Kick-off: electric backpack helicopter

We build to order for display pilots and private owners, one machine per customer and about ten a year. They want an electric backpack helicopter: one standing pilot wears it, a guarded rotor works at each side of him, and his legs are the landing gear. He steers by hand while the electronics keep him level.

What it must do:
- Lift a pilot of 75 kg, dressed and helmeted, and hover for at least two minutes.
- Give 1,980 N of peak thrust in all for ten seconds, for gusts and hard stops.
- Weigh no more than 70 kg without the pilot.
- Travel assembled, lengthwise, in the customers' trailers, which are 3.1 m long inside.
- Keep the rotor guards 150 mm clear of the pilot at each side. Dressed, he is 550 mm across the shoulders.
- Hang from our overhead tether during training. It ends in two shackles with 12 mm pins, and each may load the machine with 15 kN.
- Stop both rotors by one action of a hand that is already on the controls.
- Be ready for the next flight within 15 minutes, with hand tools, in a field.
- Fly in dry weather, from wet grass and through some spray.

Each machine may cost us 60,000 euros in parts and labour. Dedicated tooling may cost 5,000 euros in all, since ten machines a year won't pay for more.

We are a sheet-metal and machining shop that also bonds and sews. We have no laminating room, so we can buy fibre parts from a catalogue but can't make them. Our press brake can't fold a channel that is deeper than it is wide.

Please come back with a complete design, the sums behind it, and a plain list of what still has to be tested.

## Design

**What the flight asks**

1. *Thrust.* I plan for a 60 kg machine. With the pilot that is 135 × 9.81 = 1,324 N, or 662 N a rotor in hover. The peak of 990 N each gives a thrust-to-weight ratio of 1.50. The load cases are 990 N at any tilt, a fast roll at full rotor speed, and 15 kN at each tether shackle.

2. *Rotor size.* Shoulders and trailer leave room for guards of about 1,120 mm. I take a 900 mm catalogue propeller, because a blade mould would break the tooling budget.
   - By momentum, hover takes at least 13.6 kW a rotor. I estimate 40 N m at 4,150 rpm: 40 × 435 rad/s = 17.4 kW.
   - At the same mass, a 700 mm rotor would need 29% more power and cut the hover from 154 s to 120 s, with nothing in hand.
   - A 1,050 mm rotor would save a seventh, but its guard would nearly fill the room.

**Steering without a tail**

3. *Tilting rotors.* Unequal thrust gives roll, tilting both rotors together gives pitch, and tilting them against each other gives yaw. Fixed rotors with vanes lose: to match 25° of tilt, vanes must turn sin 25° = 42% of the thrust sideways.

4. *Range.* With the pack counted in, I estimate the mass centre 110 mm ahead of the axle and 290 mm below it, so the pilot hangs leaning forward by about 21°. The range of 50° one way and 25° the other gives at least 25° each way, both from hover and from standing upright.

5. *The whole arm twists at the shoulder.* A pivot at the hub would put a 1.36 kg servo 0.9 m out on each side, where it slows roll. Here the servo sits beside the spine.

**Carrying 990 N on one tube**

6. *Arm.* A 7075 tube of 45 × 4 mm carries 990 N × 0.582 m = 576 N m at the outer bearing. On 4,857 mm³ that is 119 MPa, against a yield of about 500. Its 37 mm bore also takes the motor's leads.

7. *Tilt bearings.* Two sealed 50 × 72 × 12 bearings stand 182 mm apart. The outer one carries 990 × 764/182 = 4.2 kN, about a third of its static rating, and the inner one 3.2 kN. Steel journals, bonded and pinned, give the aluminium tube hard seats.

8. *Tilt drive.* The thrust line crosses the axle, so thrust itself asks no torque. Rolling does: about 0.025 kg m² × 529 rad/s × 1 rad/s = 13 N m, doubled at its peaks by the two-bladed rotor.
   - The servo gives 0.4 N m × 100 × 0.75 = 30 N m rated and 60 N m peak, at 120°/s.
   - A 1:1 link on 45 mm levers passes it on. A brake holds the arm without power, and padded stops stand 3° beyond the range.

**A motor inside the guard**

9. *Direct drive.* A 3:1 belt would cut the motor's torque to 21 N m, but at 15,000 rpm and with a second shaft and a belt to protect. I use a bought wound stator and magnet ring in a 136 mm pod, rated 51 N m for the minutes of a flight and 62.5 N m peak.
   - Tilting at full speed puts about 55 N m on the shaft. Over bearings 20.5 mm apart that is 2.7 kN each, against a static rating of 5 kN.

10. *Guard.* Two 0.5 mm aluminium skins on rigid foam make a hoop 105 mm deep, 6.5 mm from the blade tips. The arm tube and two spokes carry it. How far it gives under a knock must still be worked out against that gap.

**A back that is also the cross beam**

11. *Frame.* We can't laminate, and a solid 16 mm aluminium plate would weigh about 8 kg. I bond a pierced 12 mm 6061 core between 2 mm 7075 skins.
    - At 50° of tilt the outer bearing pushes square to the plate with 4.16 × sin 50° = 3.18 kN. At 138 mm inboard of it that bends the wing by 439 N m, or 98 MPa on two skins 182 mm high (4,480 mm³). With holes and the load in the plate's own plane I estimate 150 MPa, to be tested. A screw hole's edge sees up to three times the stress around it, so its fatigue must be worked out before release.

**Two minutes of energy, changed by hand**

12. *Three modules.* One large battery would end the flight with its first fault. Three bought modules hold 3 × 103.6 V × 6.8 Ah = 2.11 kWh.
    - Hover draws 2 × 17.4/0.88 = 39.5 kW, some 400 A. Any two modules carry that at 200 A each, and each is rated 306 A.
    - Two hang under the shelf and slide out sideways. The third stands behind the back and comes out to the rear.

13. *Stop and wiring.* A guarded button beside the left stick opens an 800 A contactor and sets both tilt brakes.
    - Copper bars feed two bought controllers.
    - Three 35 mm² leads run down each tube and take the tilt as twist, so no slip rings are needed.

14. *Harness.* Four sewn eyes loop round slotted steel anchors, so no bolt pierces webbing. Two 6 mm steel lugs with 14 mm eyes take the shackles. Each carries 15 kN on 26 × 6 mm beside the eye, 96 MPa, and 208 MPa under the pin; 42CrMo4 yields above 350 even when annealed.

**How ten a year are made**

- Frame and armrest cores, skins, shelf, lugs and anchors: laser-cut plate, with the back core's holes drilled in one jig.
- Walls, cover, shoulder housings and tray: laser-cut 5052, folded or rolled. The tray is 113 mm deep and 90 wide, which our brake can't close, so it is folded as two pieces and welded along the floor.
- Bulkheads: milled 7075. Journals and shafts: turned 42CrMo4. Motor carrier and bell: turned 7075.
- Stick pods, grips, ring pads, saddles and bar shroud: printed PA12, which needs no moulds.
- Ring rims: an extruded nose section, rolled to a hoop. Its die is a dedicated tool.
- Bought: propellers, stators, magnet rings, bearings, servos, controllers, modules, contactor, sticks, plugs and buckles.

**Order of assembly and service**

1. Bond the back frame; mount controllers, contactor, flight controller, bars and shroud.
2. Add side walls with inner bulkheads, then slide in each arm with its outer bulkhead.
3. Fit horns, locknuts, servos and links; close the housings.
4. Hang shelf, tray and modules.
5. Fit the motors, feeding their leads down the tubes. Bond the rings to their spokes with a jig on the rotor shaft.
6. Add armrests, cover and harness, then the propellers. Plug in the modules last.

For a battery change, pull nine plugs from behind and undo eight bolts. With the plugs out, no battery feeds the bars.

**Check against the brief**

- Pilot of 75 kg and peak thrust of 1,980 N: the peak is missed near the end of a charge; the rest is to be tested. Peak torque means 59 kPa of air-gap shear, near the limit of present motors.
- Hover of two minutes: 80% of 2.11 kWh at 39.5 kW lasts 154 s as drawn, and 138 s at the 44 kW of a full 70 kg; to be tested. That supposes 13.6/17.4 = 78% rotor efficiency; under 68%, the full 70 kg misses it and needs a better propeller.
- Mass under 70 kg: budgeted at 60 kg as drawn, to be confirmed by weighing; missed once the second rotors below are added.
- Length under 3.1 m: met, 2,778 mm.
- Guards 150 mm clear: 164 mm at the saddle screws with the pilot centred. A sideways shift of more than 14 mm in the harness would miss the target, so this is to be tested.
- Tether, 15 kN a shackle: the lug's section holds; the whole path is to be pull-tested.
- One-hand stop: the button cuts the power, and the rotors then coast; their run-down is to be tested on the ground. A broken lead would disable the button unseen, so its circuit must be monitored.
- Ready in 15 minutes: to be tested.
- Spray: bearings are sealed, but the varnished windings are open to the air, and the flight controller's board needs a coating; to be tested.
- Steering and levelling: to be tested on the tether.
- Cost and tooling: not costed; parts, labour, jigs and the rims' die must be priced first. Catalogue propellers, laser-cut sandwich plates and printed nylon need no moulds of ours.

Weak spots, and what must change:
- The pilot stands under 60 kg whenever the rotors don't lift. A stand must bear the pack before take-off, and after touchdown the rotors must carry it until it is back there; this is to be tried on the tether.
- Losing one rotor ends the flight, and the flight controller has one processor. Each side needs a second motor and propeller that hold the hover alone, with a deeper guard round both and a wider axle for six leads, and the controller a second processor; until then it flies only on the tether.
- Full thrust draws 2 × 33 kW/0.88/95 V = 790 A through an 800 A contactor, and isn't available near the end of a charge. He must land while it still is: at the full 70 kg, two minutes of hover spend 39.5 × (145/135)^1.5 × 120/3600 = 1.47 kWh, 69% of the charge. If a bench test shows no full thrust from there, the modules must grow. The contactor has 1% in hand, on estimates, and its failure stops both rotors: a second must go beside it, opened by the same button, which must also disable the motor controllers in case a contact welds shut.
- The guards are open above and below. Both faces need grilles that keep hands out; the thrust they cost is to be measured.

**No free flight on two rotors**

None of these changes is in the model that follows. All hold up its release for free flight, and the stand and grilles for the tether too. A second rotor like the first weighs about 5.3 kg with its motor and controller. Two add 10.6 kg and break the 70 kg before their leads, the deeper guards and the grilles are counted, so weight must come off elsewhere, and mass, hover and thrust must be summed again.

design.py (build123d, millimetres) builds the pieces and their assembly, and ends with product, the parts list, where each made piece names the folder of its shop programs. Its other words: bodies: what moves as one, the first standing still; joins: how the copies of a body hold; joints: a tree, each at 0 in the pose drawn; loops: pins that close a linkage; cables: drawn only; order: each copy with the way it comes from, and how far; show: about six seconds of the product at work; stands: false if it is held, hung or bolted down; yearly: how many are made in a year; spec: the ratings, loads, sizes and flows of such a product; drives: what moves each axis; tools: tool points with their payload; balances: it walks, flies, swims or balances; tolerances: datums, sizes and fits that matter, by piece. Part 1 of 4:

FILE: design.py
"""Electric backpack helicopter: two guarded rotors that tilt on a crosswise axle behind the pilot's shoulders.

Sizes count from the middle of the axle: x to the pilot's left, y toward his back, z up along the back frame.
"""
import functools
import math

from build123d import *


# ---- Axes
SPAN = 920  # centre plane to each rotor's axis
AXLE_Z = 586  # the axle above the lowest point of the leg straps
TILT = -25  # from square to the back frame: in hover the pilot hangs leaning forward by about so much, and the rotors are level
TILT_RANGE = (-50, 25)  # 25 degrees each way, both from the hover and from standing upright
SIDES = (1, -1)  # left, right
STICK_RANGE, PILOT_KG, PILOT_AT, PEAK_THRUST = 15, 75, (0, -180, -425), 990

# ---- Arm; x counts outward from the centre plane
TUBE_D, TUBE_WALL, TUBE_FROM, TUBE_TO = 45, 4, 152, 848
BOND_D = TUBE_D + 0.2  # bores that are bonded on the tube
PIN_D, PIN_L, PIN_XS = 5, 6, (225, 312)  # two dowels lock each journal to the tube
PIN_GRIP = 0.02  # holes that hold a dowel are reamed so much smaller
TILT_BEARING = (50, 72, 12)  # ISO 15 size 61910
SEAL = (55, 72, 7)  # DIN 3760
INNER_X, OUTER_X, BULK_T = 150, 332, 20  # inboard faces of the bulkheads and of their bearings
HORN_X, HORN_T, HORN_SEAT, HORN_FLATS = 134.5, 10, 46, 42
TILT_NUT, TILT_PITCH = (40, 58, 9), 1.5  # M40 x 1.5
JOURNAL_FROM, JOURNAL_TO, JOURNAL_BORE = 122, 252, 32
COLLAR_FROM, COLLAR_TO, COLLAR_D, COLLAR_T = 300, 364, 62, 10  # the outer journal and its collar
SPACER_D, PILOT_D = 55, 49.8
MOUTH_BORE, MOUTH_FLANGE = 28, 38  # a nylon bush keeps the motor's leads off the journal
ENCODER_X, ENCODER_D, ENCODER_W, READER_EAR = 190, 66, 10, 15

# ---- Hub; x counts outward from the rotor's axis, z along it
SLEEVE_D, SLEEVE_FROM, SLEEVE_TO, SLEEVE_NOSE = 58, -150, 50, 16
SLEEVE_FLAT, FLAT_FROM, LEAD_BORE, LEAD_BORE_TO = 19, -69, 37, -42
SLEEVE_PIN_D, SLEEVE_PIN_L, SLEEVE_PIN_XS = 6, 10, (-132, -92)  # four dowels back up the sleeve's bond; they end short of the tube's bore
SLEEVE_PIN_HOLE = SLEEVE_PIN_D - PIN_GRIP  # reamed through sleeve and tube together, which then stay a pair
WINDOW_X, WINDOW = -55.5, (27, 35, 7.5)  # the motor's leads bend through here into the tube
SEAT_D, SEAT_W, SEAT_T, SEAT_SINK, SEAT_TONGUE = 116, 68, 6, 13.6, (43, 44)  # cut back to uncover the motor's vents
SEAT_SCREWS = [(x, y) for x in (-30, -10, 10) for y in (-12, 12)]
MOTOR_Z = SLEEVE_FLAT + SEAT_T
APEX, SPOKE_ANGLE, SPOKE_RISE = 25, 60, 5.8  # the spokes' lines meet on the tube's axis
SPOKE_D, SPOKE_WALL, SPOKE_FROM, SPOKE_TO = 12, 2, 70, 454
SOCKET_D, SOCKET_FROM, SOCKET_TO = 18, 10, 110

RING_R, RING_WALL, RING_Z, RING_H = 456, 13, 25, 105
RING_SKIN, RIM_WALL, RIM_LEG, RIM_GLUE, SEAM = 0.5, 1.8, 6, 0.2, 0.04  # SEAM: the gap at the core's butt, in degrees
# The ring is a closed hoop: each skin is butt-welded and dressed, and no two layers are joined at the same angle
INNER_WELD, OUTER_WELD, CORE_BUTT, RIM_BUTTS = 25, -25, 0, (110, -110)
RIM_R = RING_WALL / 2
RING_MID = RING_R + RIM_R
CORE_FROM, CORE_TO = RING_Z + RIM_R + RIM_LEG, RING_Z + RING_H - RIM_R - RIM_LEG
PAD_ANGLE, PAD_PLAY, PAD_H = 7, 0.1, 26  # solid pads in the core
SADDLE_D, SADDLE_L, SADDLE_W, SADDLE_CHEEK, SADDLE_TOP = 53, 30, 40, 5, 53
SADDLE_SCREW_Y, SADDLE_SCREW_Z = 11, 45

# ---- Motor
POD_D, BASE_T, BASE_RIM = 136, 6.5, 1.5
MOTOR_SCREWS = [(50 * math.cos(math.radians(a)), 50 * math.sin(math.radians(a))) for a in (60, 90, 120, 240, 270, 300)]
STATOR_BORE, STATOR_D, STACK_Z, STACK_H, END_TURN, TEETH, POLES = 88, 122, 10, 45, 2.5, 36, 42
AIR_GAP, MAGNET_T, CAN_Z = 0.6, 4, 9
CAN_FLANGE, CAN_FLANGE_T, CAN_RECESS, CAN_SCREW_R = 120, 2.5, 134, 63  # the magnet ring's flange lies round the coils' ends, the bell above it
CAN_SCREWS = [(CAN_SCREW_R * math.cos(math.radians(a)), CAN_SCREW_R * math.sin(math.radians(a))) for a in range(0, 360, 60)]
KEY_Z, KEY_R, MOTOR_GLUE = 28, 45.6, 0.06  # the pin in the stator's keyway; the play of the two bonded seats
CAN_BORE = STATOR_D + 2 * (AIR_GAP + MAGNET_T)
CARRIER_H, CARRIER_WELL, CARRIER_TUBE = 43, 82, 50
MOTOR_BEARING, MOTOR_GAP = (20, 42, 12), 8.5  # ISO 15 size 6004, and the length of its spacers
BEARING_ZS = (MOTOR_GAP, 2 * MOTOR_GAP + MOTOR_BEARING[2])
SHAFT_NUT, SHAFT_PITCH, SHAFT_RELIEF_D, SHAFT_RELIEF_W = (20, 32, 6), 1, 18.4, 2  # M20 x 1
BELL_Z, BELL_BOSS_Z, BELL_WEB_Z, BELL_TOP, BELL_BOSS = BEARING_ZS[1] + MOTOR_BEARING[2], 45, 58.5, 61, 86
BASE_VENTS = [(56, 18, 12, (-142, -36, 0, 36, 142)), (62.5, 6, 24, (-108, -72, 72, 108))]  # radius, width, arc, angles: under the coils, and beside the screws
LEAD_X, LEAD_SLOT, LEAD_Z = -53.5, (15, 36, 3.5), 6  # the three phase leads leave the winding here, side by side
BELL_VENT_R, BELL_VENT_W, BELL_VENT_ARC, BELL_VENTS = 53, 14, 30, range(30, 360, 60)
SHAFT_FLANGE, SHAFT_FLANGE_T = 34, 4

# ---- Propeller: 6 x M8 on a 75 mm circle with a 25 mm pilot
PROP_D, PROP_HUB, PROP_T, PROP_PILOT, CRUSH_T = 900, 92, 22, 25, 4
PROP_BOLTS = [(37.5 * math.cos(math.radians(a)), 37.5 * math.sin(math.radians(a))) for a in range(0, 360, 60)]
PROP_ANGLES = {1: 165, -1: 20}
BLADE = [(30, 58, 18, 0), (60, 62, 17, 5), (95, 80, 15, 18), (135, 110, 14, 26), (180, 124, 13, 25), (230, 122, 11, 22), (285, 112, 9, 18),
         (340, 98, 7, 15), (390, 80, 6, 14), (425, 62, 4, 13), (PROP_D / 2 - 1, 40, 3, 12)]  # radius, chord, thickness, angle

BACK_Y, CORE_T, BACK_SKIN = -44, 12, 2  # its rear face; it is the cross beam too, and bears 840 N m between the arms
BACK_T = CORE_T + 2 * BACK_SKIN
FRONT_Y = BACK_Y - BACK_T
WING_X, WING_TOP, WING_LOW, CROWN_Z, WAIST_X, SHELF_Z = OUTER_X + BULK_T, 86, -60, 112, 170, -274
CELLS, WEB = (32, 24, 16), 6  # in the wings, which take the forces of the tilt bearings
SOLID_FROM, SOLID_TO, RIB_FILLET = -130, -72, 6  # the core is whole between these two ribs, under the harness anchors
RIB_XS, RIB_ZS = (-110, -55, 0, 55, 110), (-222, -174, SOLID_FROM, SOLID_TO, -14, 42, 82)  # between the wings only ribs part the skins
FOOT_XS, FOOT_TAP, FOOT_SINK = (60, 128, 148), 10, 11.4  # the shelf is screwed to its lower edge
BULK_R, BULK_SLOPE, BULK_BOLT_Z, DOWEL_Z, BULK_SHOULDER = 41, 65, 33, 48, 66
WIRE_HOLE, WIRE_HOLE_D, WALL_SCREW, STOP_SCREWS = (-26, 47), 12, (-6, 42), [(-37, -20), (-37, 20)]
HOUSING_T, HOUSING_PLAY, HOUSING_SCREW_XS, HOUSING_SCREW_ZS = 1.2, 0.3, range(176, 327, 50), (78, -52)

# ---- Tilt servo and link
SERVO_X, SERVO_L, SERVO_W, SERVO_Z, SERVO_OUT, SERVO_PILOT = 6, 96, 64, 62, 6, 10
SERVO_Y, SERVO_SOCKET = BACK_Y + SERVO_W / 2, 14
SERVO_SCREWS = [(u, v) for u in (-35, 35) for v in (-20, 20)]
LEVER, LEVER_W, EAR_R, EAR_ARC, HORN_D, SERVO_ARM_T = 45, 20, 44, 20, 62, 8
LEVER_ANGLE = 29.5  # at no tilt; the levers stay within 47 degrees of square to the link
SERVO_ARM_X = SERVO_X + SERVO_L + SERVO_OUT
LINK_X = (SERVO_ARM_X + SERVO_ARM_T + HORN_X) / 2
LINK_SHIM, SHIM_FOOT, SHIM_TOP = (HORN_X - SERVO_ARM_X - SERVO_ARM_T - 12) / 2, 16, 11
FLANGE_SCREWS = [(13 * math.cos(math.radians(a)), 13 * math.sin(math.radians(a))) for a in range(30, 360, 60)]
STOP_RS, STOP_ARC, STOP_T, OVERRUN = (34, 48), 48, 12, 3  # the horn's ears meet the stop plate 3 degrees beyond each end of the range
BUFFER_R, BUFFER_D, BUFFER_PROUD = 40, 6, 1.2  # and its buffers just before that

# ---- Backpack, to hold the third module and the controllers
WALL_T, REAR_Y, COVER_T, COVER_R, FLANGE = 2, 60, 1.2, 25, 20
WALL_BOLT_X, WALL_BOLT_ZS, WALL_STUD_YS = 162, (-84, -140, -200, -254), (-22, 42)
COVER_SCREW_X, COVER_SCREW_ZS, COVER_SCREW_YS = 138.5, (-252, -160, -80, 62), (-28, -6)
EYE_X, EYE_Z, EYE_W, EYE_HOLE, EYE_BOLT_ZS = 130, CROWN_Z + 14, 40, 14, (62, 92)  # steel lugs for the tether's shackles, 15 kN each
STICK_GROMMET, CHARGE_AT, CHARGE_L = (8, -246), (-8, -110), 16
HATCH_X, HATCH_Z, NOTCH_W, NOTCH_Z, TRIM_T, TRIM_LEG = 116, -160, 46, -126, 1, 3  # the cover's opening for the third module, and for its leads
SHELF_T, TRAY_T, TRAY_X, TRAY_FRONT, TRAY_REAR = 4, 1.5, 245, -65, 25
TRAY_JOINT = 14  # the tray is deeper than a brake can fold it, so it is TIG-welded along its floor
SHELF_FRONT, SHELF_REAR, LIP_X = -85, 56, 165  # behind the pilot's back, inboard of LIP_X, the shelf ends flush with the tray
TRAY_SCREW_X, ARMREST_SCREW_XS, TRAY_SCREW_YS = 179, (200, 232), (-78, 45)

# ---- Battery, switchgear and boards
MODULE = (228, 112, 88)  # long, high, deep
MODULE_CELLS, CELL_PITCH = 28, 7.2  # in series
MODULE_X, MODULE_Y, LOWER_Z = 131, TRAY_FRONT + 1, SHELF_Z - SHELF_T - 1 - MODULE[1] / 2
MODULE_Z, UPPER_Z = LOWER_Z - MODULE[1] / 2, SHELF_Z + MODULE[1] / 2
MODULE_BOLT_X, MODULE_BOLT_Y, MODULE_TAP = 107, 44, 14
MODULE_SCREWS = [(u * MODULE_BOLT_X, v * MODULE_BOLT_Y) for u in SIDES for v in SIDES]
POLE_X, POLE_DEPTH, POLES_D = 90, 16, {1: (22, 12), -1: (20, 10)}  # well and shrouded pin of plus and of minus: neither takes the other's plug
PLUG_D, PLUG_L, PLUG_RISE, BUS_PLUG = 26, 38, 10.5, (10, 8, 12)  # BUS_PLUG: across, deep, proud
KEY_D, KEY_L, KEY_DEPTH, STOP_SCREW_YS = 12, 12, 20, (-50, -26)  # a hole in the module's inner end takes a peg of the tray's stop
LEAD_Y, LANE, SHELF_GROMMET = 41, 8, (11.5, 14.5, 17)  # the lower modules' leads pass the shelf; bore, hole and flange across
ESC_X, ESC_Z, ESC = 82, -110, (76, 96, 38)
ESC_SCREWS = [(u, v) for u in (-32, 32) for v in (-42, 42)]
BAR_T, BAR_W, BUS_Y, LUG_T, LUG_D, LUG_L, LUG_OFFSET, LUG_RISE = 4, 18, 14, 3, 13, 32, 17, 21
MINUS_Z, PLUS_Z, UPPER_PLUS_Z, FEED_Z, BRIDGE_Z, BRIDGE_X, MINUS_LUG_X, PLUS_LUG_X = -148, -104, -121, -75, -52, 40, 124, 28
CONTACTOR_D, CONTACTOR_H, CONTACTOR_Z, CONTACTOR_POST, SWITCH_EAR = 62, 50, -76, 14, 36
FUSE_BLOCK, TERMINAL_X, TERMINAL_L, TERMINAL_T = (14, 28, 9), 102, 11.8, 0.8
SHROUD_YS, SHROUD_T, SHROUD_PLAY, SHROUD_X, SHROUD_MIDDLE = (11, 31.5), 1.6, 1.5, 133, 47
SHROUD_LEG_X, SHROUD_LEG_Z, SHROUD_LEG_D, SHROUD_FOOT = 36, -124, 12, 4
CONVERTER, CONVERTER_X, CONVERTER_Z, CONVERTER_EAR = (62, 34, 14), 262, 38, 36
BOARD, BOARD_R, BOARD_Z, DAMPER_H = (120, 68, 1.6), 3, -6, 8
BOARD_HOLES = [(u, v) for u in (-55, 0, 55) for v in (-29, 29)]
BOARD_Y = BACK_Y + DAMPER_H
SOCKETS = {"gauge": (13, 29), "servo": (28, 29), "encoder": (40, 29), "supply": (53.5, 18), "stick": (55, 6), "controller": (55, -6.5), "fan": (55, -18),
           "switch": (41, -27), "contactor": (25, -27), "modules": (25, -29), "compass": (11, -29)}  # outward and upward from the board's middle
FAN_X, FAN_S, FAN_T, FAN_PITCH, FAN_HOLE = 78, 80, 25, 71.5, 6
FAN_SCREWS = [(u * FAN_PITCH / 2, v * FAN_PITCH / 2) for u in SIDES for v in SIDES]

# ---- Armrests and sticks
REST_CORE, SKIN_T, REST_TIP = 10, 1, -335
REST_T = REST_CORE + 2 * SKIN_T
STICK_X, STICK_Y, STICK_Z, STICK_PIVOT = 285, -395, -287, -12
REST = [(188, 56, 6), (245, 56, 12), (304, -30, 40), (STICK_X + 31, REST_TIP, 10), (STICK_X - 31, REST_TIP, 10), (222, -160, 200), (188, -102, 10)]
REST_PAD = [(232, -100, 12), (302, -100, 12), (STICK_X + 27, REST_TIP + 4, 10), (STICK_X - 27, REST_TIP + 4, 10)]
REST_PAD_T = 8
CABLE_WAY = [(STICK_X, -322), (STICK_X, -290), (264, -120), (246, -52), (206, -16)]  # through the core
REST_GROMMET, REST_GROMMET_L = (8, 10, 13), 32  # lines the skin at each end of that way: bore, hole and flange across
COMPASS_AT = (284, -150)
POD_W, POD_H, POD_SCREWS = 56, 34, [(u, v) for u in (-18, 18) for v in (74, 112)]
SWITCH_AT, SWITCH_WALL, SWITCH_NUT, PANEL_HOLE = (46, -13), 3, (19, 3), 16.3  # M16 x 1
STICK_SCREWS = [(u, v) for u in (-19, 19) for v in (-19, 19)]
GAUGE_AT, GAUGE_EAR, GAUGE_L = (-44, 10), 34, 20  # on an ear of each pod, where the pilot sees it beside his thumb
GRIP = [(16, 19, 21, 0), (22, 16, 18, 0), (40, 15, 18, -1), (72, 17, 20, -3), (102, 15, 18, -5), (113, 18, 21, -6), (121, 16, 19, -7),
        (124, 10, 13, -7)]  # z, half width, half depth, lean; the skirt swings over the stick's screws, and the top is 91 above the arm pad

# ---- Harness, laid as it lies on the pilot
WEBBING, WEBBING_T, STRAP_X = 45, 2, 70
LINER_T, STITCH_L = 1, 68  # an eye's two plies are box-stitched and bar-tacked through a liner, over one and a half widths
ANCHOR_T, ANCHOR_W, ANCHOR_HEEL, ANCHOR_EDGE, ANCHOR_LIFT = 6, 64, 12, 2, 2.5
ANCHOR_SLOT, ANCHOR_BAR, ANCHOR_PITCH = (51, 9), (26, 40), 30  # the eye goes round the bar, which lies so far from the bolts
ANCHOR_ZS, EYE_FROM = {1: -96, -1: -124}, 57  # the bolts of the straps that leave upward and downward; where the stitches begin
CHEST_Y, CHEST_Z, SHOULDER_Z, SHOULDER_RS = -300, -110, 84, (110, 50)
BELT_Z, BELT_X, BELT_RS = -325, 192, (75, 55)
KEEPER_X, KEEPER, KEEPER_PITCH = 120, (18, 80, 7), 64  # clamp the belt to the tray, so that the hips carry the pack
BUCKLE, BUCKLE_BAR, BAR_X, PINCH_ANGLE, PINCH = (92, 58, 12), 6, 32, 50, 0.3
HIP_Z, CROTCH_Y, THIGH_BUCKLE = -385, -190, 74  # the legs' buckles lie so far below the hip
TAIL_Y, TAIL_Z, TAIL_STOP, BELT_TAIL, CHEST_TAIL = -310, -270, 24, 80, 100  # the free ends, 150 long at the thighs
PAD_T, PAD_X, PAD_ZS, STRIP_T, STRIP_W, STRIP_XS = 12, 146, (-252, 20), 20, 30, (18, 131)  # the back pad bridges the anchors on four strips
LUMBAR, LUMBAR_Z, HIP_PAD, HIP_PAD_Y, SHOULDER_PAD, SHOULDER_PAD_ZS = (200, 116, 20), -314, (76, 20), -215, (70, 12), (-50, 30)
TAB_W, TAB_T, TAB_L, TAB_LEAN, TAB_DEPTH = 20, 1, 112, 16, 12  # on the end of a module

# ---- Cut edges that lie open to the hand are chamfered on sheet pieces and tumbled on small ones; they are drawn square
EDGE_BREAK = 0.3

# ---- Fasteners: head diameter, head height, key. Screws without a locking nut or washer are set with medium threadlocker
HEADS = {"ISO4762": {3: (5.5, 3, 2.5), 4: (7, 4, 3), 5: (8.5, 5, 4), 6: (10, 6, 5), 8: (13, 8, 6)},
         "ISO7380": {3: (5.7, 1.65, 2), 4: (7.6, 2.2, 2.5), 5: (9.5, 2.75, 3), 6: (10.5, 3.3, 4), 8: (14, 4.4, 5)},
         "ISO10642": {5: (11.2, 3.1, 3), 6: (13.4, 3.7, 4)}}
NUTS = {"ISO10511 M4": (4, 7, 3.2, 5), "ISO7040 M5": (5, 8, 4.7, 6.2), "ISO7040 M8": (8, 13, 6.8, 9.2), "ISO4035 M8": (8, 13, 4, 4)}
LOCK_WASHERS = {6: (6.5, 10.8, 1.8), 8: (8.7, 13.5, 2.5)}  # wedge-locking pairs: bore, outside, thickness
CLINCH = {4: (7.9, 2, 5.4), 5: (8.7, 2, 6.4)}  # body, height, shank
CLEAR = {3: 3.4, 4: 4.5, 5: 5.5, 6: 6.6, 8: 9}
PITCH = {3: 0.5, 4: 0.7, 5: 0.8, 6: 1, 8: 1.25}
TAP_DRILL = {3: 2.5, 4: 3.3, 5: 4.2, 6: 5, 8: 6.8}
UP = (Align.CENTER, Align.CENTER, Align.MIN)
DOWN = (Align.CENTER, Align.CENTER, Align.MAX)
X, Y, Z = Vector(1, 0, 0), Vector(0, 1, 0), Vector(0, 0, 1)


# ======== Sketch helpers
def polar(r, angle):
    return r * math.cos(math.radians(angle)), r * math.sin(math.radians(angle))


def run(points, aside=0.0, closed=False):
    """Lines and arcs through corners (x, y) or (x, y, radius), shifted to the left by aside."""
    spots = [Vector(*p[:2]) for p in points]
    marks = []
    for k, (here, given) in enumerate(zip(spots, points)):
        come = (here - spots[k - 1] if k or closed else spots[1] - here).normalized()
        go = (spots[(k + 1) % len(spots)] - here).normalized() if closed or k + 1 < len(spots) else come
        turn, radius = math.atan2(come.cross(go).Z, come.dot(go)), given[2] if len(given) > 2 else 0
        reach = radius * math.tan(abs(turn) / 2)
        middle = here + Z.cross(come + go).normalized() * (math.copysign(radius / math.cos(turn / 2) - radius, turn) + aside)
        marks.append((here - come * reach + Z.cross(come) * aside, middle, here + go * reach + Z.cross(go) * aside))
    edges = []
    for k, (a, b, c) in enumerate(marks):
        if (c - a).length > 1e-6:
            edges.append(Edge.make_three_point_arc(a, b, c))
        if (closed or k + 1 < len(marks)) and ((after := marks[(k + 1) % len(marks)][0]) - c).length > 1e-6:
            edges.append(Edge.make_line(c, after))
    return edges


def outline(points):
    """The face inside corners (x, y) or (x, y, radius)."""
    face = Face(Wire(run(points, closed=True)))
    return face if face.normal_at().Z > 0 else -face


def both_halves(points):
    return [*points, *[(-p[0], *p[1:]) for p in points[::-1]]]


def folded(points, thickness):
    """The section of a folded sheet or strap, from the corners of its middle line; radii are the inner ones."""
    middle = [(*p[:2], p[2] + thickness / 2) if len(p) > 2 else p for p in points]
    left, right = run(middle, thickness / 2), run(middle, -thickness / 2)
    face = Face(Wire([*left, Edge.make_line(left[-1] @ 1, right[-1] @ 1), *right, Edge.make_line(right[0] @ 0, left[0] @ 0)]))
    return face if face.normal_at().Z > 0 else -face


def half_section(points):
    """Half of a turned piece in the XZ plane, from corners (diameter, z), or (diameter, z, chamfer); a negative chamfer is a radius."""
    corners = []
    for k, (d, z, *edge) in enumerate(points):
        if edge and edge[0] > 0:
            here = Vector(d / 2, z)
            ways = [(Vector(p[0] / 2, p[1]) - here).normalized() for p in (points[k - 1], points[(k + 1) % len(points)])]
            corners += [tuple(here + way * edge[0])[:2] for way in ways]
        else:
            corners.append((d / 2, z, -edge[0] if edge else 0))
    return Plane.XZ * outline(corners)


def turned(points):
    with BuildPart() as piece:
        revolve(half_section(points), Axis.Z)
    return piece.part


def ring_profile(bore, outside, length, edge=0.3):
    return [(bore, 0, edge), (outside, 0, edge), (outside, length, edge), (bore, length, edge)]


def tapped(d, depth):
    """The room of a blind tapped hole along -z, with the drill's run-out."""
    bottom = -depth - 2 * PITCH[d]
    return turned([(0, 0), (d, 0), (d, -depth), (TAP_DRILL[d], -depth), (TAP_DRILL[d], bottom), (0, bottom - 0.18 * TAP_DRILL[d])])


def at(point, way=Z, across=None):
    """A place at point, with its z along way and its x along across."""
    return Plane(origin=Vector(point), z_dir=Vector(way), x_dir=across and Vector(across)).location


def plate(face, thickness, holes=(), openings=()):
    """A flat piece on z = 0 with round holes (x, y, diameter) and other openings."""
    with BuildPart() as piece:
        with BuildSketch():
            add(face)
            for x, y, d, *_ in holes:
                with Locations((x, y)):
                    Circle(d / 2, mode=Mode.SUBTRACT)
            if openings:
                add(list(openings), mode=Mode.SUBTRACT)
        extrude(amount=thickness)
    return piece.part


def honeycomb(face, solid, rim, sizes=CELLS, web=WEB):
    """Hexagonal cells that keep rim from the edge of face, and clear of the solid spots (x, y, radius); smaller ones fill up."""
    box, edge, cells = face.bounding_box(), face.outer_wire(), []
    pitch, row = sizes[0] + web, (sizes[0] + web) * math.sqrt(3) / 2
    for j in range(math.floor(box.min.Y / row), math.ceil(box.max.Y / row)):
        for i in range(math.floor(box.min.X / pitch), math.ceil(box.max.X / pitch)):
            centre = Vector((i + j % 2 / 2) * pitch, j * row)
            if face.is_inside(centre):
                room = min(edge.distance_to(centre) - rim, *(math.hypot(centre.X - x, centre.Y - y) - r for x, y, r in solid))
                if size := next((s for s in sizes if room > 0.54 * s), None):
                    cells.append(Pos(centre) * outline([(*polar(size / math.sqrt(3), a), 2) for a in range(30, 390, 60)]))
    return cells


def rounded(length, width, radius, x=0, y=0):
    return outline([(x + u * length / 2, y + v * width / 2, radius) for u, v in ((1, -1), (1, 1), (-1, 1), (-1, -1))])


def disc(d):
    return Face(Wire.make_circle(d / 2))


def slot(a, b, width):
    a, b = Vector(a), Vector(b)
    return Pos((a + b) / 2) * Rot(0, 0, math.degrees(math.atan2((b - a).Y, (b - a).X))) * rounded((b - a).length + width, width, width / 2)


def vent(radius, width, arc, angle):
    with BuildSketch() as sketch:
        SlotArc(Edge.make_circle(radius, start_angle=angle - arc / 2, end_angle=angle + arc / 2), width)
    return sketch.face()


# ======== Back frame
def mirrored(spots):
    return [(s * x, *rest) for s in SIDES for x, *rest in spots]


BULK_XS = (INNER_X + BULK_T / 2, OUTER_X + BULK_T / 2)
BULK_BOLTS = mirrored([(x, k * BULK_BOLT_Z) for x in BULK_XS for k in SIDES])
DOWELS = mirrored([(x, DOWEL_Z) for x in BULK_XS])
SERVO_BOLTS = mirrored([(SERVO_X + SERVO_L / 2 + u, SERVO_Z + v) for u, v in SERVO_SCREWS])
UPPER_BOLTS = [(u, UPPER_Z + v) for u, v in MODULE_SCREWS]
SHROUD_LEGS = mirrored([(SHROUD_LEG_X, SHROUD_LEG_Z)])
EYE_BOLTS = mirrored([(EYE_X, z) for z in EYE_BOLT_ZS])
HOUSING_SCREWS = mirrored([(x, z) for x in HOUSING_SCREW_XS for z in HOUSING_SCREW_ZS])
WALL_BOLTS = mirrored([(WALL_BOLT_X, z) for z in WALL_BOLT_ZS])
ESC_BOLTS = mirrored([(ESC_X + u, ESC_Z + v) for u, v in ESC_SCREWS])
SWITCH_BOLTS = mirrored([(SWITCH_EAR, CONTACTOR_Z)])
DAMPERS = [(u, BOARD_Z + v) for u, v in BOARD_HOLES]
CONVERTER_BOLTS = mirrored([(CONVERTER_X + k * CONVERTER_EAR, CONVERTER_Z) for k in SIDES])
READER_BOLTS = mirrored([(ENCODER_X, k * READER_EAR) for k in SIDES])
ANCHORS = mirrored([(STRAP_X, z) for z in ANCHOR_ZS.values()])
ANCHOR_BOLTS = [(x + k * ANCHOR_PITCH / 2, z) for x, z in ANCHORS for k in SIDES]
BACK_HOLES = [(x, z, size, kind) for spots, size, kind in (
    (BULK_BOLTS, 8, "clear"), (DOWELS, 6, "ream"), (SERVO_BOLTS, 5, "clear"), (UPPER_BOLTS, 6, "clear"), (HOUSING_SCREWS + ESC_BOLTS + SHROUD_LEGS, 4, "tap"),
    (WALL_BOLTS + SWITCH_BOLTS, 5, "tap"), (DAMPERS + CONVERTER_BOLTS + READER_BOLTS, 3, "tap"), (ANCHOR_BOLTS + EYE_BOLTS, 8, "tap")) for x, z in spots]
FOOT_SCREWS = mirrored([(x, BACK_Y - BACK_T / 2) for x in FOOT_XS])


def back_outline():
    return outline(both_halves([(WAIST_X, SHELF_Z, 3), (WAIST_X, WING_LOW, 100), (WING_X, WING_LOW, 4), (WING_X, WING_TOP, 4), (215, WING_TOP, 60),
                                (INNER_X + 10, CROWN_Z, 20)]))


def back_windows(solid):
    """The openings between the ribs, clear of the solid spots (x, z, radius). Under the anchors and the tether lugs the core stays whole."""
    xs, zs = (-INNER_X - WEB / 2, *RIB_XS, INNER_X + WEB / 2), (SHELF_Z + WEB / 2, *RIB_ZS, CROWN_Z - WEB / 2)
    with BuildSketch() as windows:
        for left, right in zip(xs, xs[1:]):
            for low, top in zip(zs, zs[1:]):
                if not any(left < x < right and low < z < top for x, z in ANCHOR_BOLTS + EYE_BOLTS):
                    with Locations(((left + right) / 2, (low + top) / 2)):
                        Rectangle(right - left - WEB, top - low - WEB)
        with Locations(*mirrored([(STRAP_X, (SOLID_FROM + SOLID_TO) / 2)])):
            Rectangle(ANCHOR_W, SOLID_TO - SOLID_FROM, mode=Mode.SUBTRACT)
        add([Pos(x, z) * disc(2 * radius) for x, z, radius in solid], mode=Mode.SUBTRACT)
    return [Face(face.outer_wire().offset_2d(-RIB_FILLET).offset_2d(RIB_FILLET)) for face in windows.faces()]


def make_back_core():
    solid = [(x, z, size / 2 + 4) for x, z, size, _ in BACK_HOLES] + [(x, SHELF_Z + FOOT_TAP, 7) for x, _ in FOOT_SCREWS]
    holes = [(x, z, {"clear": CLEAR[size], "ream": size - PIN_GRIP, "tap": size}[kind]) for x, z, size, kind in BACK_HOLES]
    cells = [cell for cell in honeycomb(back_outline(), solid, WEB) if abs(cell.center().X) > INNER_X + BULK_T]
    with BuildPart() as core:
        add(plate(back_outline(), CORE_T, holes, [*cells, *back_windows(solid)]))
        with Locations(*[at((x, SHELF_Z, CORE_T / 2), -Y) for x, _ in FOOT_SCREWS]):
            add(tapped(5, FOOT_TAP), mode=Mode.SUBTRACT)
    return core.part


def make_back_skin():
    return plate(back_outline(), BACK_SKIN, [(x, z, CLEAR[size]) for x, z, size, _ in BACK_HOLES])


def make_tether_lug():
    """Bolted to the front of the back frame, whose top edge backs it when the tether pulls rearward. The origin is its eye."""
    low, top = min(EYE_BOLT_ZS) - EYE_Z - 14, EYE_W / 2
    return plate(outline(both_halves([(EYE_W / 2, low, 8), (EYE_W / 2, top, top)])), ANCHOR_T,
                 [(0, 0, EYE_HOLE), *[(0, z - EYE_Z, CLEAR[8]) for z in EYE_BOLT_ZS]])


def teardrop(radius, y):
    """Where the housing's slope and its flat underside, both tangent to a circle about the axle, cross y; and where they meet."""
    c, s = polar(1, BULK_SLOPE)
    return (y, (radius - y * c) / s), (radius * (1 + s) / c, -radius), (y, -radius)


def bulkhead_outline():
    top, tail, low = teardrop(BULK_R, BACK_Y)
    return outline([(*top, 1), (*tail, BULK_R), (*low, 1)])


BULK_TAP, DOWEL_D, DOWEL_DEPTH = 17, 6, 9
BULK_BORE, FLOAT_BORE, LEAD_IN = TILT_BEARING[1] - 0.03, TILT_BEARING[1] + 0.02, 0.5  # N7 for the inner bearing; H7 for the outer one


def bulkhead(bore):
    """Lies in the frame's y and z, with the inboard face on z = 0."""
    with BuildPart() as block:
        extrude(bulkhead_outline(), BULK_T)
        revolve(half_section(bore), Axis.Z, mode=Mode.SUBTRACT)
        with Locations(*[at((BACK_Y, k * BULK_BOLT_Z, BULK_T / 2), -X) for k in SIDES]):
            add(tapped(8, BULK_TAP), mode=Mode.SUBTRACT)
        with Locations(at((BACK_Y, DOWEL_Z, BULK_T / 2), X)):
            Cylinder(DOWEL_D / 2, DOWEL_DEPTH, align=UP, mode=Mode.SUBTRACT)
    return block.part


def make_outer_bulkhead():
    d = FLOAT_BORE
    return bulkhead([(0, 0), (d + 2 * LEAD_IN, 0), (d, LEAD_IN), (d, BULK_T - LEAD_IN), (d + 2 * LEAD_IN, BULK_T), (0, BULK_T)])


WALL_TAP, STOP_TAP = 10, 13


def make_left_inner_bulkhead():
    d, width = BULK_BORE, TILT_BEARING[2]
    with BuildPart() as block:
        add(bulkhead([(0, 0), (d + 2 * LEAD_IN, 0), (d, LEAD_IN), (d, width), (BULK_SHOULDER, width), (BULK_SHOULDER, BULK_T), (0, BULK_T)]))
        with Locations(WIRE_HOLE):
            Cylinder(WIRE_HOLE_D / 2, BULK_T, align=UP, mode=Mode.SUBTRACT)
        with Locations(at(WALL_SCREW, -Z)):
            add(tapped(4, WALL_TAP), mode=Mode.SUBTRACT)
        with Locations(*[at(spot, -Z) for spot in STOP_SCREWS]):
            add(tapped(5, STOP_TAP), mode=Mode.SUBTRACT)
    return block.part


def make_right_inner_bulkhead():
    return mirror(make_left_inner_bulkhead(), Plane.XY)


def make_shoulder_housing():
    """Covers the axle and stiffens the wing."""
    y, radius = BACK_Y + HOUSING_T / 2, BULK_R + HOUSING_PLAY
    top, tail, low = teardrop(radius + HOUSING_T / 2, y)
    middle = (INNER_X + WING_X) / 2
    with BuildPart() as housing:
        extrude(Plane.YZ * folded([(y, WING_TOP), (*top, HOUSING_T), (*tail, radius), (*low, HOUSING_T), (y, WING_LOW)], HOUSING_T), WING_X - middle - 0.25,
                both=True)
        with Locations(*[at((x - middle, y, z), Y) for x in HOUSING_SCREW_XS for z in HOUSING_SCREW_ZS]):
            Cylinder(CLEAR[4] / 2, 2 * HOUSING_T, mode=Mode.SUBTRACT)
    return housing.part


def side_wall(sockets=()):
    """Its outer face is x = 0. It ties the shelf to the back frame and keeps the inner bearing in its seat."""
    t, zone, mid = WALL_T, 2 * WALL_T, -WALL_T / 2
    front, low, rear, top = (SHELF_Z + 8, -72), (BACK_Y + 10, REAR_Y - 8), (SHELF_Z + 8, CROWN_Z - COVER_R - 7), (BACK_Y + 6, 3)  # the flanges' ends
    with BuildPart() as wall:
        with BuildSketch(Plane.YZ):
            add(outline([(BACK_Y + zone, SHELF_Z + zone), (REAR_Y - zone, SHELF_Z + zone), (REAR_Y - zone, rear[1] + 3), (REAR_Y, rear[1] + 3),
                         (REAR_Y, CROWN_Z, COVER_R), (top[1] + 3, CROWN_Z), (top[1] + 3, CROWN_Z - zone), (BACK_Y, CROWN_Z - zone),
                         (BACK_Y, front[1] + 3), (BACK_Y + zone, front[1] + 3)]))
            for spots, d in (([(0, 0)], BULK_SHOULDER), ([WIRE_HOLE], WIRE_HOLE_D + 0.5), ([WALL_SCREW], CLEAR[4]), (STOP_SCREWS, CLEAR[5]),
                             ([STICK_GROMMET], 12), *[([p], PANEL_HOLE) for p in sockets]):
                with Locations(*spots):
                    Circle(d / 2, mode=Mode.SUBTRACT)
        extrude(amount=-t)
        extrude(Pos(0, 0, front[0]) * folded([(mid, BACK_Y + zone), (mid, BACK_Y + t / 2, t), (FLANGE, BACK_Y + t / 2)], t), front[1] - front[0], Z)
        extrude(Pos(0, 0, rear[0]) * folded([(mid, REAR_Y - zone), (mid, REAR_Y - t / 2, t), (t - FLANGE, REAR_Y - t / 2)], t), rear[1] - rear[0], Z)
        extrude(Plane.XZ.offset(-low[0]) * folded([(mid, SHELF_Z + zone), (mid, SHELF_Z + t / 2, t), (FLANGE, SHELF_Z + t / 2)], t), low[1] - low[0], Y)
        extrude(Plane.XZ.offset(-top[0]) * folded([(mid, CROWN_Z - zone), (mid, CROWN_Z - t / 2, t), (t - FLANGE, CROWN_Z - t / 2)], t), top[1] - top[0], Y)
        bolt, screw = WALL_BOLT_X - INNER_X, COVER_SCREW_X - INNER_X
        with Locations(*[at((bolt, BACK_Y, z), Y) for z in WALL_BOLT_ZS], *[at((bolt, y, SHELF_Z)) for y in WALL_STUD_YS]):
            Cylinder(CLEAR[5] / 2, t, align=UP, mode=Mode.SUBTRACT)
        with Locations(*[at((screw, REAR_Y, z), Y) for z in COVER_SCREW_ZS], *[at((screw, y, CROWN_Z)) for y in COVER_SCREW_YS]):
            Cylinder(CLINCH[4][2] / 2, t, align=DOWN, mode=Mode.SUBTRACT)
    return wall.part


def make_left_side_wall():
    return side_wall([CHARGE_AT])


def make_right_side_wall():
    return mirror(side_wall(), Plane.YZ)


def lead_notch(aside=0):
    return slot((0, SHELF_Z), (0, NOTCH_Z), NOTCH_W + 2 * aside)


def make_rear_cover():
    """The third module is drawn out through its opening. The cooling air leaves there too, downward, so that no rain gets in."""
    y, z = REAR_Y + COVER_T / 2, CROWN_Z + COVER_T / 2
    grille = [vent(r, 5, 90 - math.degrees(8 / r), a) for r in (14, 21, 28, 35) for a in range(45, 360, 90)]
    with BuildPart() as cover:
        extrude(Plane.YZ * folded([(BACK_Y, z), (y, z, COVER_R), (y, SHELF_Z + 0.5)], COVER_T), INNER_X, both=True)
        with BuildSketch(Plane.XZ.offset(-y)):
            with Locations(*mirrored([(FAN_X, ESC_Z)])):
                add(grille)
                with Locations(*FAN_SCREWS):
                    Circle(FAN_HOLE / 2)
            with Locations(*mirrored([(COVER_SCREW_X, h) for h in COVER_SCREW_ZS])):
                Circle(CLEAR[4] / 2)
            add([outline(both_halves([(HATCH_X, SHELF_Z), (HATCH_X, HATCH_Z, 2)])), lead_notch()])
        extrude(amount=COVER_T, both=True, mode=Mode.SUBTRACT)
        with BuildSketch(Plane.XY.offset(z)):
            with Locations(*mirrored([(COVER_SCREW_X, v) for v in COVER_SCREW_YS])):
                Circle(CLEAR[4] / 2)
        extrude(amount=COVER_T, both=True, mode=Mode.SUBTRACT)
    return cover.part


TRAY_SCREWS = mirrored([(TRAY_SCREW_X, y) for y in TRAY_SCREW_YS])
REST_SCREWS = [(x, y) for x in ARMREST_SCREW_XS for y in TRAY_SCREW_YS]
STUDS = mirrored([(WALL_BOLT_X, y) for y in WALL_STUD_YS])
LOWER_BOLTS = mirrored([(MODULE_X + k * MODULE_BOLT_X, MODULE_Y + MODULE[2] / 2) for k in SIDES])
KEEPER_STUDS = mirrored([(KEEPER_X, BELT_Z + k * KEEPER_PITCH / 2) for k in SIDES])
TRAY_FACE = TRAY_FRONT - TRAY_T


def lead_holes():
    """They lie behind the tray, clear of the modules' way."""
    return [slot((s * MODULE_X - LANE, LEAD_Y), (s * MODULE_X + LANE, LEAD_Y), SHELF_GROMMET[1]) for s in SIDES]


def make_shelf():
    rear = REAR_Y + COVER_T
    face = outline(both_halves([(LIP_X - 20, TRAY_FACE, 15), (LIP_X - 2, SHELF_FRONT, 8), (TRAY_X, SHELF_FRONT, 5), (TRAY_X, SHELF_REAR, 5),
                                (188, SHELF_REAR, 10), (172, rear, 10)]))
    holes = (TRAY_SCREWS, CLINCH[5][2]), (mirrored(REST_SCREWS), CLEAR[5]), (STUDS, 5)
    with BuildPart() as shelf:
        add(plate(face, SHELF_T, [(*p, d) for spots, d in holes for p in spots], lead_holes()))
        with Locations(*[at(p, -Z) for p in FOOT_SCREWS]):
            CounterSinkHole(CLEAR[5] / 2, FOOT_SINK / 2, counter_sink_angle=90)
    return shelf.part


def tray_half(keep):
    """Open at both ends. A module slides out once its three plugs are pulled from behind and its two bolts are undone."""
    top, low = SHELF_Z - SHELF_T - TRAY_T / 2, MODULE_Z - TRAY_T / 2
    front, rear = TRAY_FRONT - TRAY_T / 2, TRAY_REAR + TRAY_T / 2
    with BuildPart() as tray:
        extrude(Plane.YZ * folded([(SHELF_FRONT, top), (front, top, TRAY_T), (front, low, TRAY_T), (rear, low, TRAY_T), (rear, top, TRAY_T),
                                   (SHELF_REAR, top)], TRAY_T), TRAY_X, both=True)
        with Locations((0, SHELF_FRONT, top)):  # no lip behind the pilot's back
            Box(2 * LIP_X, 2 * (TRAY_FRONT - SHELF_FRONT) + 2, 5 * TRAY_T, mode=Mode.SUBTRACT)
        with BuildSketch(Plane.XY.offset(top)):
            with Locations(*TRAY_SCREWS, *mirrored(REST_SCREWS)):
                Circle(CLEAR[5] / 2)
            add(lead_holes())
        extrude(amount=TRAY_T, both=True, mode=Mode.SUBTRACT)
        with BuildSketch(Plane.XY.offset(low)):
            with Locations(*LOWER_BOLTS):
                Circle(CLEAR[6] / 2)
            with Locations(*[(0, y) for y in STOP_SCREW_YS]):
                Circle(CLEAR[4] / 2)
            with Locations(*mirrored([(MODULE_X, MODULE_Y + MODULE[2] / 2)])):
                with GridLocations(36, 0, 5, 1):
                    SlotOverall(60, 16, rotation=90)  # air reaches the cells
        extrude(amount=TRAY_T, both=True, mode=Mode.SUBTRACT)
        with BuildSketch(Plane.XZ.offset(-rear)):
            for u, d in ((-POLE_X, PLUG_D + 2), (0, BUS_PLUG[0] + 6), (POLE_X, PLUG_D + 2)):
                with Locations(*mirrored([(MODULE_X + u, LOWER_Z)])):
                    Circle(d / 2)
        extrude(amount=TRAY_T, both=True, mode=Mode.SUBTRACT)
        with Locations(*[at((x, front, z), Y) for x, z in KEEPER_STUDS]):
            Cylinder(2.5, TRAY_T, mode=Mode.SUBTRACT)
        split(bisect_by=Plane.XZ.offset(-TRAY_JOINT), keep=keep)
    return tray.part


def make_battery_tray():
    return tray_half(Keep.TOP)


def make_tray_back():
    return tray_half(Keep.BOTTOM)


def make_module_stop():
    """Stands in the middle of the tray. A module meets it as its bolt holes line up, and only with its sockets to the rear and plus outboard."""
    half, peg = MODULE_X - MODULE[0] / 2, (MODULE_Y + KEY_DEPTH, MODULE[1] / 2)
    front, rear, reach = STOP_SCREW_YS[0] - 8, STOP_SCREW_YS[1] + 8, half + KEY_L - 2
    with BuildPart() as stop:
        with BuildSketch(Plane.YZ):
            add(outline([(front, 0), (rear, 0), (rear, 20, 5), (peg[0] + 12, peg[1] + 12, 10), (front, peg[1] + 12, 10)]))
            with Locations((peg[0] + 2, 31)):
                Circle(9, mode=Mode.SUBTRACT)
        extrude(amount=half, both=True)
        with Locations(at((0, *peg), X)):
            add(turned([(0, -reach), (KEY_D - 1, -reach, 2), (KEY_D - 1, reach, 2), (0, reach)]))
        with Locations(*[(0, y) for y in STOP_SCREW_YS]):
            Cylinder(1.65, 14, align=UP, mode=Mode.SUBTRACT)
    return stop.part


# ======== Armrests, built like the back frame; the right one is the left one turned over
REST_TAPS = REST_SCREWS + [(STICK_X + u, STICK_Y + v) for u, v in POD_SCREWS]
WAY_ENDS = [(Vector(end), Vector(end) + (Vector(near) - Vector(end)).normalized() * REST_GROMMET_L) for end, near in (CABLE_WAY[:2], CABLE_WAY[:-3:-1])]


def make_armrest_core():
    ways = [slot(a, b, REST_GROMMET[0]) for a, b in zip(CABLE_WAY, CABLE_WAY[1:])] + [slot(a, b, REST_GROMMET[2] + 0.4) for a, b in WAY_ENDS]
    solid = [(*p, 7) for p in REST_TAPS] + [(*COMPASS_AT, 17)] + [(*tuple(a + (b - a) * k / 4)[:2], 12) for a, b in WAY_ENDS for k in range(5)]
    solid += [(*tuple(Vector(a) + (Vector(b) - Vector(a)) * k / 20)[:2], 9) for a, b in zip(CABLE_WAY, CABLE_WAY[1:]) for k in range(21)]
    pocket = rounded(28, 24, 3, COMPASS_AT[0] - 3, COMPASS_AT[1])
    return plate(outline(REST), REST_CORE, [(*p, 5) for p in REST_TAPS], [*ways, pocket, *honeycomb(outline(REST), solid, 5, (20, 10), 5)])


def make_armrest_skin():
    return plate(outline(REST), SKIN_T, [(*p, CLEAR[5]) for p in REST_TAPS], [slot(a, b, REST_GROMMET[1]) for a, b in WAY_ENDS])

def make_arm_pad():
    return plate(outline(REST_PAD), REST_PAD_T)


POD_RISE = SHELF_Z - STICK_Z
GAUGE_WAY = Vector(*GAUGE_AT, -26), Vector(-6, 30, -24)


def make_left_stick_pod():
    """Hangs under the armrest's tip. The origin is the stick's flange; the switch and the gauge's ear face the pilot."""
    with BuildPart() as pod:
        extrude(Plane.YZ * outline([(-POD_W / 2, 0), (28, 0, 8), (52, POD_RISE, 6), (124, POD_RISE), (124, POD_RISE - 8, 4), (64, -POD_H, 20),
                                    (-POD_W / 2, -POD_H, 10)]), POD_W / 2, both=True)
        extrude(outline(both_halves([(POD_W / 2, -POD_W / 2, 10), (POD_W / 2, 124, 8)])), 60, both=True, mode=Mode.INTERSECT)
        extrude(slot(GAUGE_AT, (0, GAUGE_AT[1]), GAUGE_EAR), POD_H - 4, -Z)
        extrude(Plane.YZ * outline([(-14, -6), (34, -6), (56, 4), (62, 4), (62, -24), (52, 4 - POD_H), (-14, 4 - POD_H)]), 14, both=True, mode=Mode.SUBTRACT)
        with Locations((0, *SWITCH_AT)):
            Box(POD_W - 12, 24, 22, mode=Mode.SUBTRACT)
        Cylinder(18.3, POD_H - 4, align=DOWN, mode=Mode.SUBTRACT)
        extrude(Plane.YZ * outline([(56, -20), (66, -20), (106, POD_RISE), (70, POD_RISE), (56, -4)]), 5, both=True, mode=Mode.SUBTRACT)  # the cable's way
        with Locations(*STICK_SCREWS):
            Cylinder(1.15, 10, align=DOWN, mode=Mode.SUBTRACT)
        with Locations(*[(u, v, POD_RISE - 6) for u, v in POD_SCREWS]):
            Cylinder(CLEAR[5] / 2, 6, align=UP, mode=Mode.SUBTRACT)
            Cylinder(5.2, 70, align=DOWN, mode=Mode.SUBTRACT)
        with Locations(at((-POD_W / 2, *SWITCH_AT), X)):
            Cylinder(PANEL_HOLE / 2, 6, align=UP, mode=Mode.SUBTRACT)
        with BuildSketch(Plane.YZ.offset(SWITCH_WALL - POD_W / 2)):
            with Locations(SWITCH_AT):
                RegularPolygon(SWITCH_NUT[0] / 2 + 0.2, 6, major_radius=False)  # holds its nut
        extrude(amount=6, mode=Mode.SUBTRACT)
        with Locations(GAUGE_AT):
            add(turned([(0, 0), (PANEL_HOLE, 0), (PANEL_HOLE, -6), (GAUGE_EAR - 8, -6), (GAUGE_EAR - 8, -POD_H), (0, -POD_H)]), mode=Mode.SUBTRACT)
        with BuildSketch(Plane.XY.offset(-SWITCH_WALL)):
            with Locations(GAUGE_AT):
                RegularPolygon(SWITCH_NUT[0] / 2 + 0.2, 6, major_radius=False)
        extrude(amount=-6, mode=Mode.SUBTRACT)
        with Locations(at(GAUGE_WAY[0], GAUGE_WAY[1] - GAUGE_WAY[0])):
            Cylinder(2.5, (GAUGE_WAY[1] - GAUGE_WAY[0]).length, align=UP, mode=Mode.SUBTRACT)
        with Locations((-STICK_X, -STICK_Y, POD_RISE - 1.2)):  # room for the grommet's flange
            add(plate(slot(*WAY_ENDS[0], REST_GROMMET[2] + 0.6), 2), mode=Mode.SUBTRACT)
    return pod.part


def make_right_stick_pod():
    return mirror(make_left_stick_pod(), Plane.YZ)


STEM_TOP = 60


def make_grip():
    with BuildPart() as grip:
        for z, wide, deep, lean in GRIP:
            with BuildSketch(Plane.XY.offset(z)):
                with Locations((0, lean)):
                    Ellipse(deep, wide, rotation=90)
        loft()
        with BuildSketch():  # the stem has a flat
            Circle(5.1)
            with Locations((0, 6.1)):
                Rectangle(12, 4, mode=Mode.SUBTRACT)
        extrude(amount=STEM_TOP, mode=Mode.SUBTRACT)
    return grip.part


# ======== Harness
LOOP, PLY = BUCKLE_BAR + WEBBING_T, WEBBING_T + LINER_T  # between the middles of the strands round a buckle's slider, and of an eye's two plies
BELT_Y, BELT_REAR = CHEST_Y - WEBBING_T / 2, TRAY_FACE - WEBBING_T / 2
ANCHOR_Y = FRONT_Y - ANCHOR_LIFT
ON_FRAME = ANCHOR_Y - ANCHOR_T - WEBBING_T / 2
HIP, CROTCH = (CHEST_Y + WEBBING_T / 2, HIP_Z), (CROTCH_Y, WEBBING_T / 2 - AXLE_Z)
THIGH_UP = (Vector(HIP) - Vector(CROTCH)).normalized()
THIGH, THIGH_OUT = Vector(HIP) - THIGH_UP * THIGH_BUCKLE, Z.cross(THIGH_UP)
THIGH_STITCH = BUCKLE[0] / 2 + 1


def buckled(centre, along, outward, tail, *radius):
    """A strap's end, from its tail through the pinch of the buckle at centre and round its slider; the strap then leaves along."""
    crest = BAR_X + LOOP / 2 * math.tan(math.radians(PINCH_ANGLE / 2))
    corners = [(tail, PLY, *radius), (crest + (LOOP - PLY) / math.tan(math.radians(PINCH_ANGLE)), PLY, WEBBING_T), (crest, LOOP, BUCKLE_BAR / 2),
               (BAR_X - LOOP / 2, LOOP, BUCKLE_BAR / 2), (BAR_X - LOOP / 2, 0, BUCKLE_BAR / 2)]
    return [(*tuple(centre + along * u + outward * v)[:2], *bend) for u, v, *bend in corners]


def anchored(way):
    """A strap's end, through the slot of its anchor, round the bar and back along itself: a sewn eye. No bolt passes through webbing."""
    slot_z, rear = ANCHOR_BAR[0] - WEBBING_T / 2, ANCHOR_Y + WEBBING_T / 2
    corners = [(ON_FRAME, slot_z, ANCHOR_EDGE), (rear, slot_z, ANCHOR_EDGE), (rear, ANCHOR_BAR[1] + 2, 6), (ON_FRAME + PLY, EYE_FROM - 3, 6),
               (ON_FRAME + PLY, EYE_FROM + STITCH_L)]
    return [(y, ANCHOR_ZS[way] + way * z, *bend) for y, z, *bend in corners]


def band(section, width=WEBBING):
    with BuildPart() as strap:
        extrude(section, width / 2, both=True)
    return strap.part


def make_shoulder_strap():
    """From the thigh's buckle, where it is adjusted, up the chest and over the shoulder to its anchor."""
    tail = (TAIL_Y - THIGH.X - THIGH_OUT.X * PLY) / THIGH_UP.X
    return band(Plane.YZ * folded([(TAIL_Y, TAIL_Z), *buckled(THIGH, THIGH_UP, THIGH_OUT, tail, 30), (*HIP, 100), (HIP[0], SHOULDER_Z, SHOULDER_RS[0]),
                                   (ON_FRAME, SHOULDER_Z, SHOULDER_RS[1]), *anchored(1)], WEBBING_T))


def make_leg_strap():
    """From the thigh's buckle between the legs and up to its anchor, with a sewn eye at each end."""
    return band(Plane.YZ * folded([*buckled(THIGH, -THIGH_UP, THIGH_OUT, THIGH_STITCH + STITCH_L), (*CROTCH, 60), (-70, CROTCH[1], 60), (-30, -485, 80),
                                   (ON_FRAME, -415, 30), *anchored(-1)], WEBBING_T))


def make_waist_belt():
    half = [*buckled(Y * BELT_Y, X, -Y, BAR_X + BELT_TAIL), (BELT_X, BELT_Y, BELT_RS[0]), (BELT_X, BELT_REAR, BELT_RS[1]), (0, BELT_REAR)]
    with BuildPart() as belt:
        add(band(folded(half, WEBBING_T)))
        mirror(about=Plane.YZ)
    return belt.part


def make_chest_strap():
    return band(folded([*buckled(Y * BELT_Y, X, -Y, BAR_X + CHEST_TAIL), (STRAP_X + WEBBING / 2, BELT_Y)], WEBBING_T))


def make_stitch_liner():
    return plate(rounded(WEBBING, STITCH_L, 2), LINER_T)


def make_tail_stop():
    """Sewn on a strap's tail, which then can't pass the buckle's pinch."""
    return plate(rounded(WEBBING, TAIL_STOP, 2), WEBBING_T)


ANCHOR_HOLES = [(k * ANCHOR_PITCH / 2, 0, CLEAR[8]) for k in SIDES]


def anchor_blank():
    face = outline(both_halves([(ANCHOR_W / 2, -ANCHOR_HEEL, 8), (ANCHOR_W / 2, ANCHOR_BAR[1], 6)]))
    return plate(face, ANCHOR_T, ANCHOR_HOLES, [rounded(*ANCHOR_SLOT, 3, 0, ANCHOR_BAR[0] - ANCHOR_SLOT[1] / 2)])


def make_strap_anchor():
    """Its bar bears 15 kN at 310 MPa. All edges that the webbing meets are rounded."""
    with BuildPart() as anchor:
        add(anchor_blank())
        faces = anchor.faces().filter_by(Plane.XY)
        fillet([edge for face in faces for wire in face.wires() if len(wire.edges()) > 1 for edge in wire.edges()], ANCHOR_EDGE)
    return anchor.part


def make_anchor_spacer():
    """The bolts clamp metal on metal, and the eye's rear ply runs free behind the bar."""
    return plate(rounded(ANCHOR_W - 6, 2 * ANCHOR_HEEL - 2, 6), ANCHOR_LIFT, ANCHOR_HOLES)


def make_belt_keeper():
    with BuildPart() as keeper:
        add(plate(rounded(*KEEPER[:2], 6), KEEPER[2], [(0, k * KEEPER_PITCH / 2, CLEAR[5]) for k in SIDES]))
        Box(KEEPER[0], WEBBING + 1, WEBBING_T - PINCH, align=UP, mode=Mode.SUBTRACT)
    return keeper.part


def make_back_pad():
    """Closed-cell foam, with holes to air the back and to reach the third module's bolts."""
    face = outline(both_halves([(PAD_X, PAD_ZS[0], 14), (PAD_X, PAD_ZS[1], 25)]))
    return plate(face, PAD_T, [(*p, 16) for p in mirrored([(MODULE_BOLT_X, UPPER_Z + MODULE_BOLT_Y), *[(46, z) for z in (-220, -190, -30, 0)]])])


def make_pad_strip():
    return plate(rounded(STRIP_W, PAD_ZS[1] - PAD_ZS[0] - 16, 6), STRIP_T)


def make_lumbar_pad():
    """It covers the shelf's edge, up to the back pad."""
    return plate(rounded(*LUMBAR[:2], 12), LUMBAR[2])


def make_hip_pad():
    high, thick = HIP_PAD
    x, y = BELT_X - (WEBBING_T + thick) / 2, BELT_REAR - (WEBBING_T + thick) / 2
    return band(folded([(KEEPER_X + KEEPER[0] / 2 + 2, y), (x, y, BELT_RS[1] - thick), (x, HIP_PAD_Y)], thick), high)


def make_shoulder_pad():
    wide, thick = SHOULDER_PAD
    front, top, rear = (edge + k * (WEBBING_T + thick) / 2 for edge, k in ((HIP[0], 1), (SHOULDER_Z, -1), (ON_FRAME, -1)))
    return band(Plane.YZ * folded([(front, SHOULDER_PAD_ZS[0]), (front, top, SHOULDER_RS[0] - thick), (rear, top, SHOULDER_RS[1] - thick),
                                   (rear, SHOULDER_PAD_ZS[1])], thick), wide)


def make_pull_tab():
    """Screwed to a module's end, to draw it out of the tray. The origin is its screw."""
    return plate(rounded(TAB_W, TAB_L + 12, 3, 0, 6 - TAB_L / 2), TAB_T, [(0, 0, CLEAR[6])])


def make_buckle():
    """At each end the strap's pull draws a knurled slider against the sloping end bar, and so pinches the tail the harder the more it carries."""
    length, width, thick = BUCKLE
    cos, sin = polar(1, PINCH_ANGLE)
    pinch = [BAR_X + (BUCKLE_BAR / 2 + WEBBING_T - PINCH - z * cos) / sin for z in (0, thick / 2)]
    end_bar = outline([(pinch[0], 0, WEBBING_T + PINCH), (length / 2, 0, 1), (length / 2, thick / 2, 1.5), (pinch[1], thick / 2)])
    with BuildPart() as buckle:
        with BuildSketch():
            RectangleRounded(length, width, 4)
            with Locations((0, width / 2 + 6), (0, -width / 2 - 6)):
                Circle(13, mode=Mode.SUBTRACT)  # the fingers press both catches here
        extrude(amount=thick / 2, both=True)
        chamfer(buckle.edges().group_by(Axis.Z)[0] + buckle.edges().group_by(Axis.Z)[-1], 1.5)
        with PolarLocations(BAR_X - 10, 2):
            Box(length, WEBBING + 1, thick, align=(Align.MIN, Align.CENTER, Align.CENTER), mode=Mode.SUBTRACT)
        with PolarLocations(0, 2):
            add(band(Plane.XZ * end_bar, WEBBING + 1))
            add(band(Plane.XZ * slot((BAR_X - 3, 0), (BAR_X + 1, 0), BUCKLE_BAR), width), mode=Mode.SUBTRACT)  # the slider's way
        with Locations((8, 0, thick / 2)):
            Box(1, width, 2, mode=Mode.SUBTRACT)  # where it parts
    return buckle.part


def make_buckle_slider():
    return turned([(0, -BUCKLE[1] / 2), (BUCKLE_BAR, -BUCKLE[1] / 2, 0.5), (BUCKLE_BAR, BUCKLE[1] / 2, 0.5), (0, BUCKLE[1] / 2)])


# ======== Arm. The turned pieces lie along z, which counts as the arm's x does
def make_arm_tube():
    with BuildPart() as tube:
        with BuildSketch(Plane.XY.offset(TUBE_FROM)):
            Circle(TUBE_D / 2)
            Circle(TUBE_D / 2 - TUBE_WALL, mode=Mode.SUBTRACT)
        extrude(amount=TUBE_TO - TUBE_FROM)
        with Locations(*[at((0, 0, SPAN + x), X) for x in SLEEVE_PIN_XS]):
            Cylinder(SLEEVE_PIN_HOLE / 2, TUBE_D + 2, mode=Mode.SUBTRACT)
        with Locations(*[at((0, 0, x), X) for x in PIN_XS]):
            Cylinder(PIN_D / 2, TUBE_D + 2, mode=Mode.SUBTRACT)
    return tube.part


THREAD_TO, RELIEF_D, RELIEF_W = HORN_X + 1.5, TILT_NUT[0] - 2.3, 3  # nut and horn stay 1.5 short of their shoulders; the stack scatters by 0.8
INNER_JOURNAL = [(JOURNAL_BORE, JOURNAL_FROM, 1), (TILT_NUT[0], JOURNAL_FROM, 1.2), (TILT_NUT[0], THREAD_TO), (HORN_SEAT, THREAD_TO, 0.5),
                 (HORN_SEAT, THREAD_TO + HORN_T),
                 (TILT_BEARING[0], THREAD_TO + HORN_T, 0.8), (TILT_BEARING[0], JOURNAL_TO, 0.5), (BOND_D, JOURNAL_TO, 0.5), (BOND_D, TUBE_FROM),
                 (JOURNAL_BORE, TUBE_FROM)]
SPACER_FROM = INNER_X + TILT_BEARING[2]
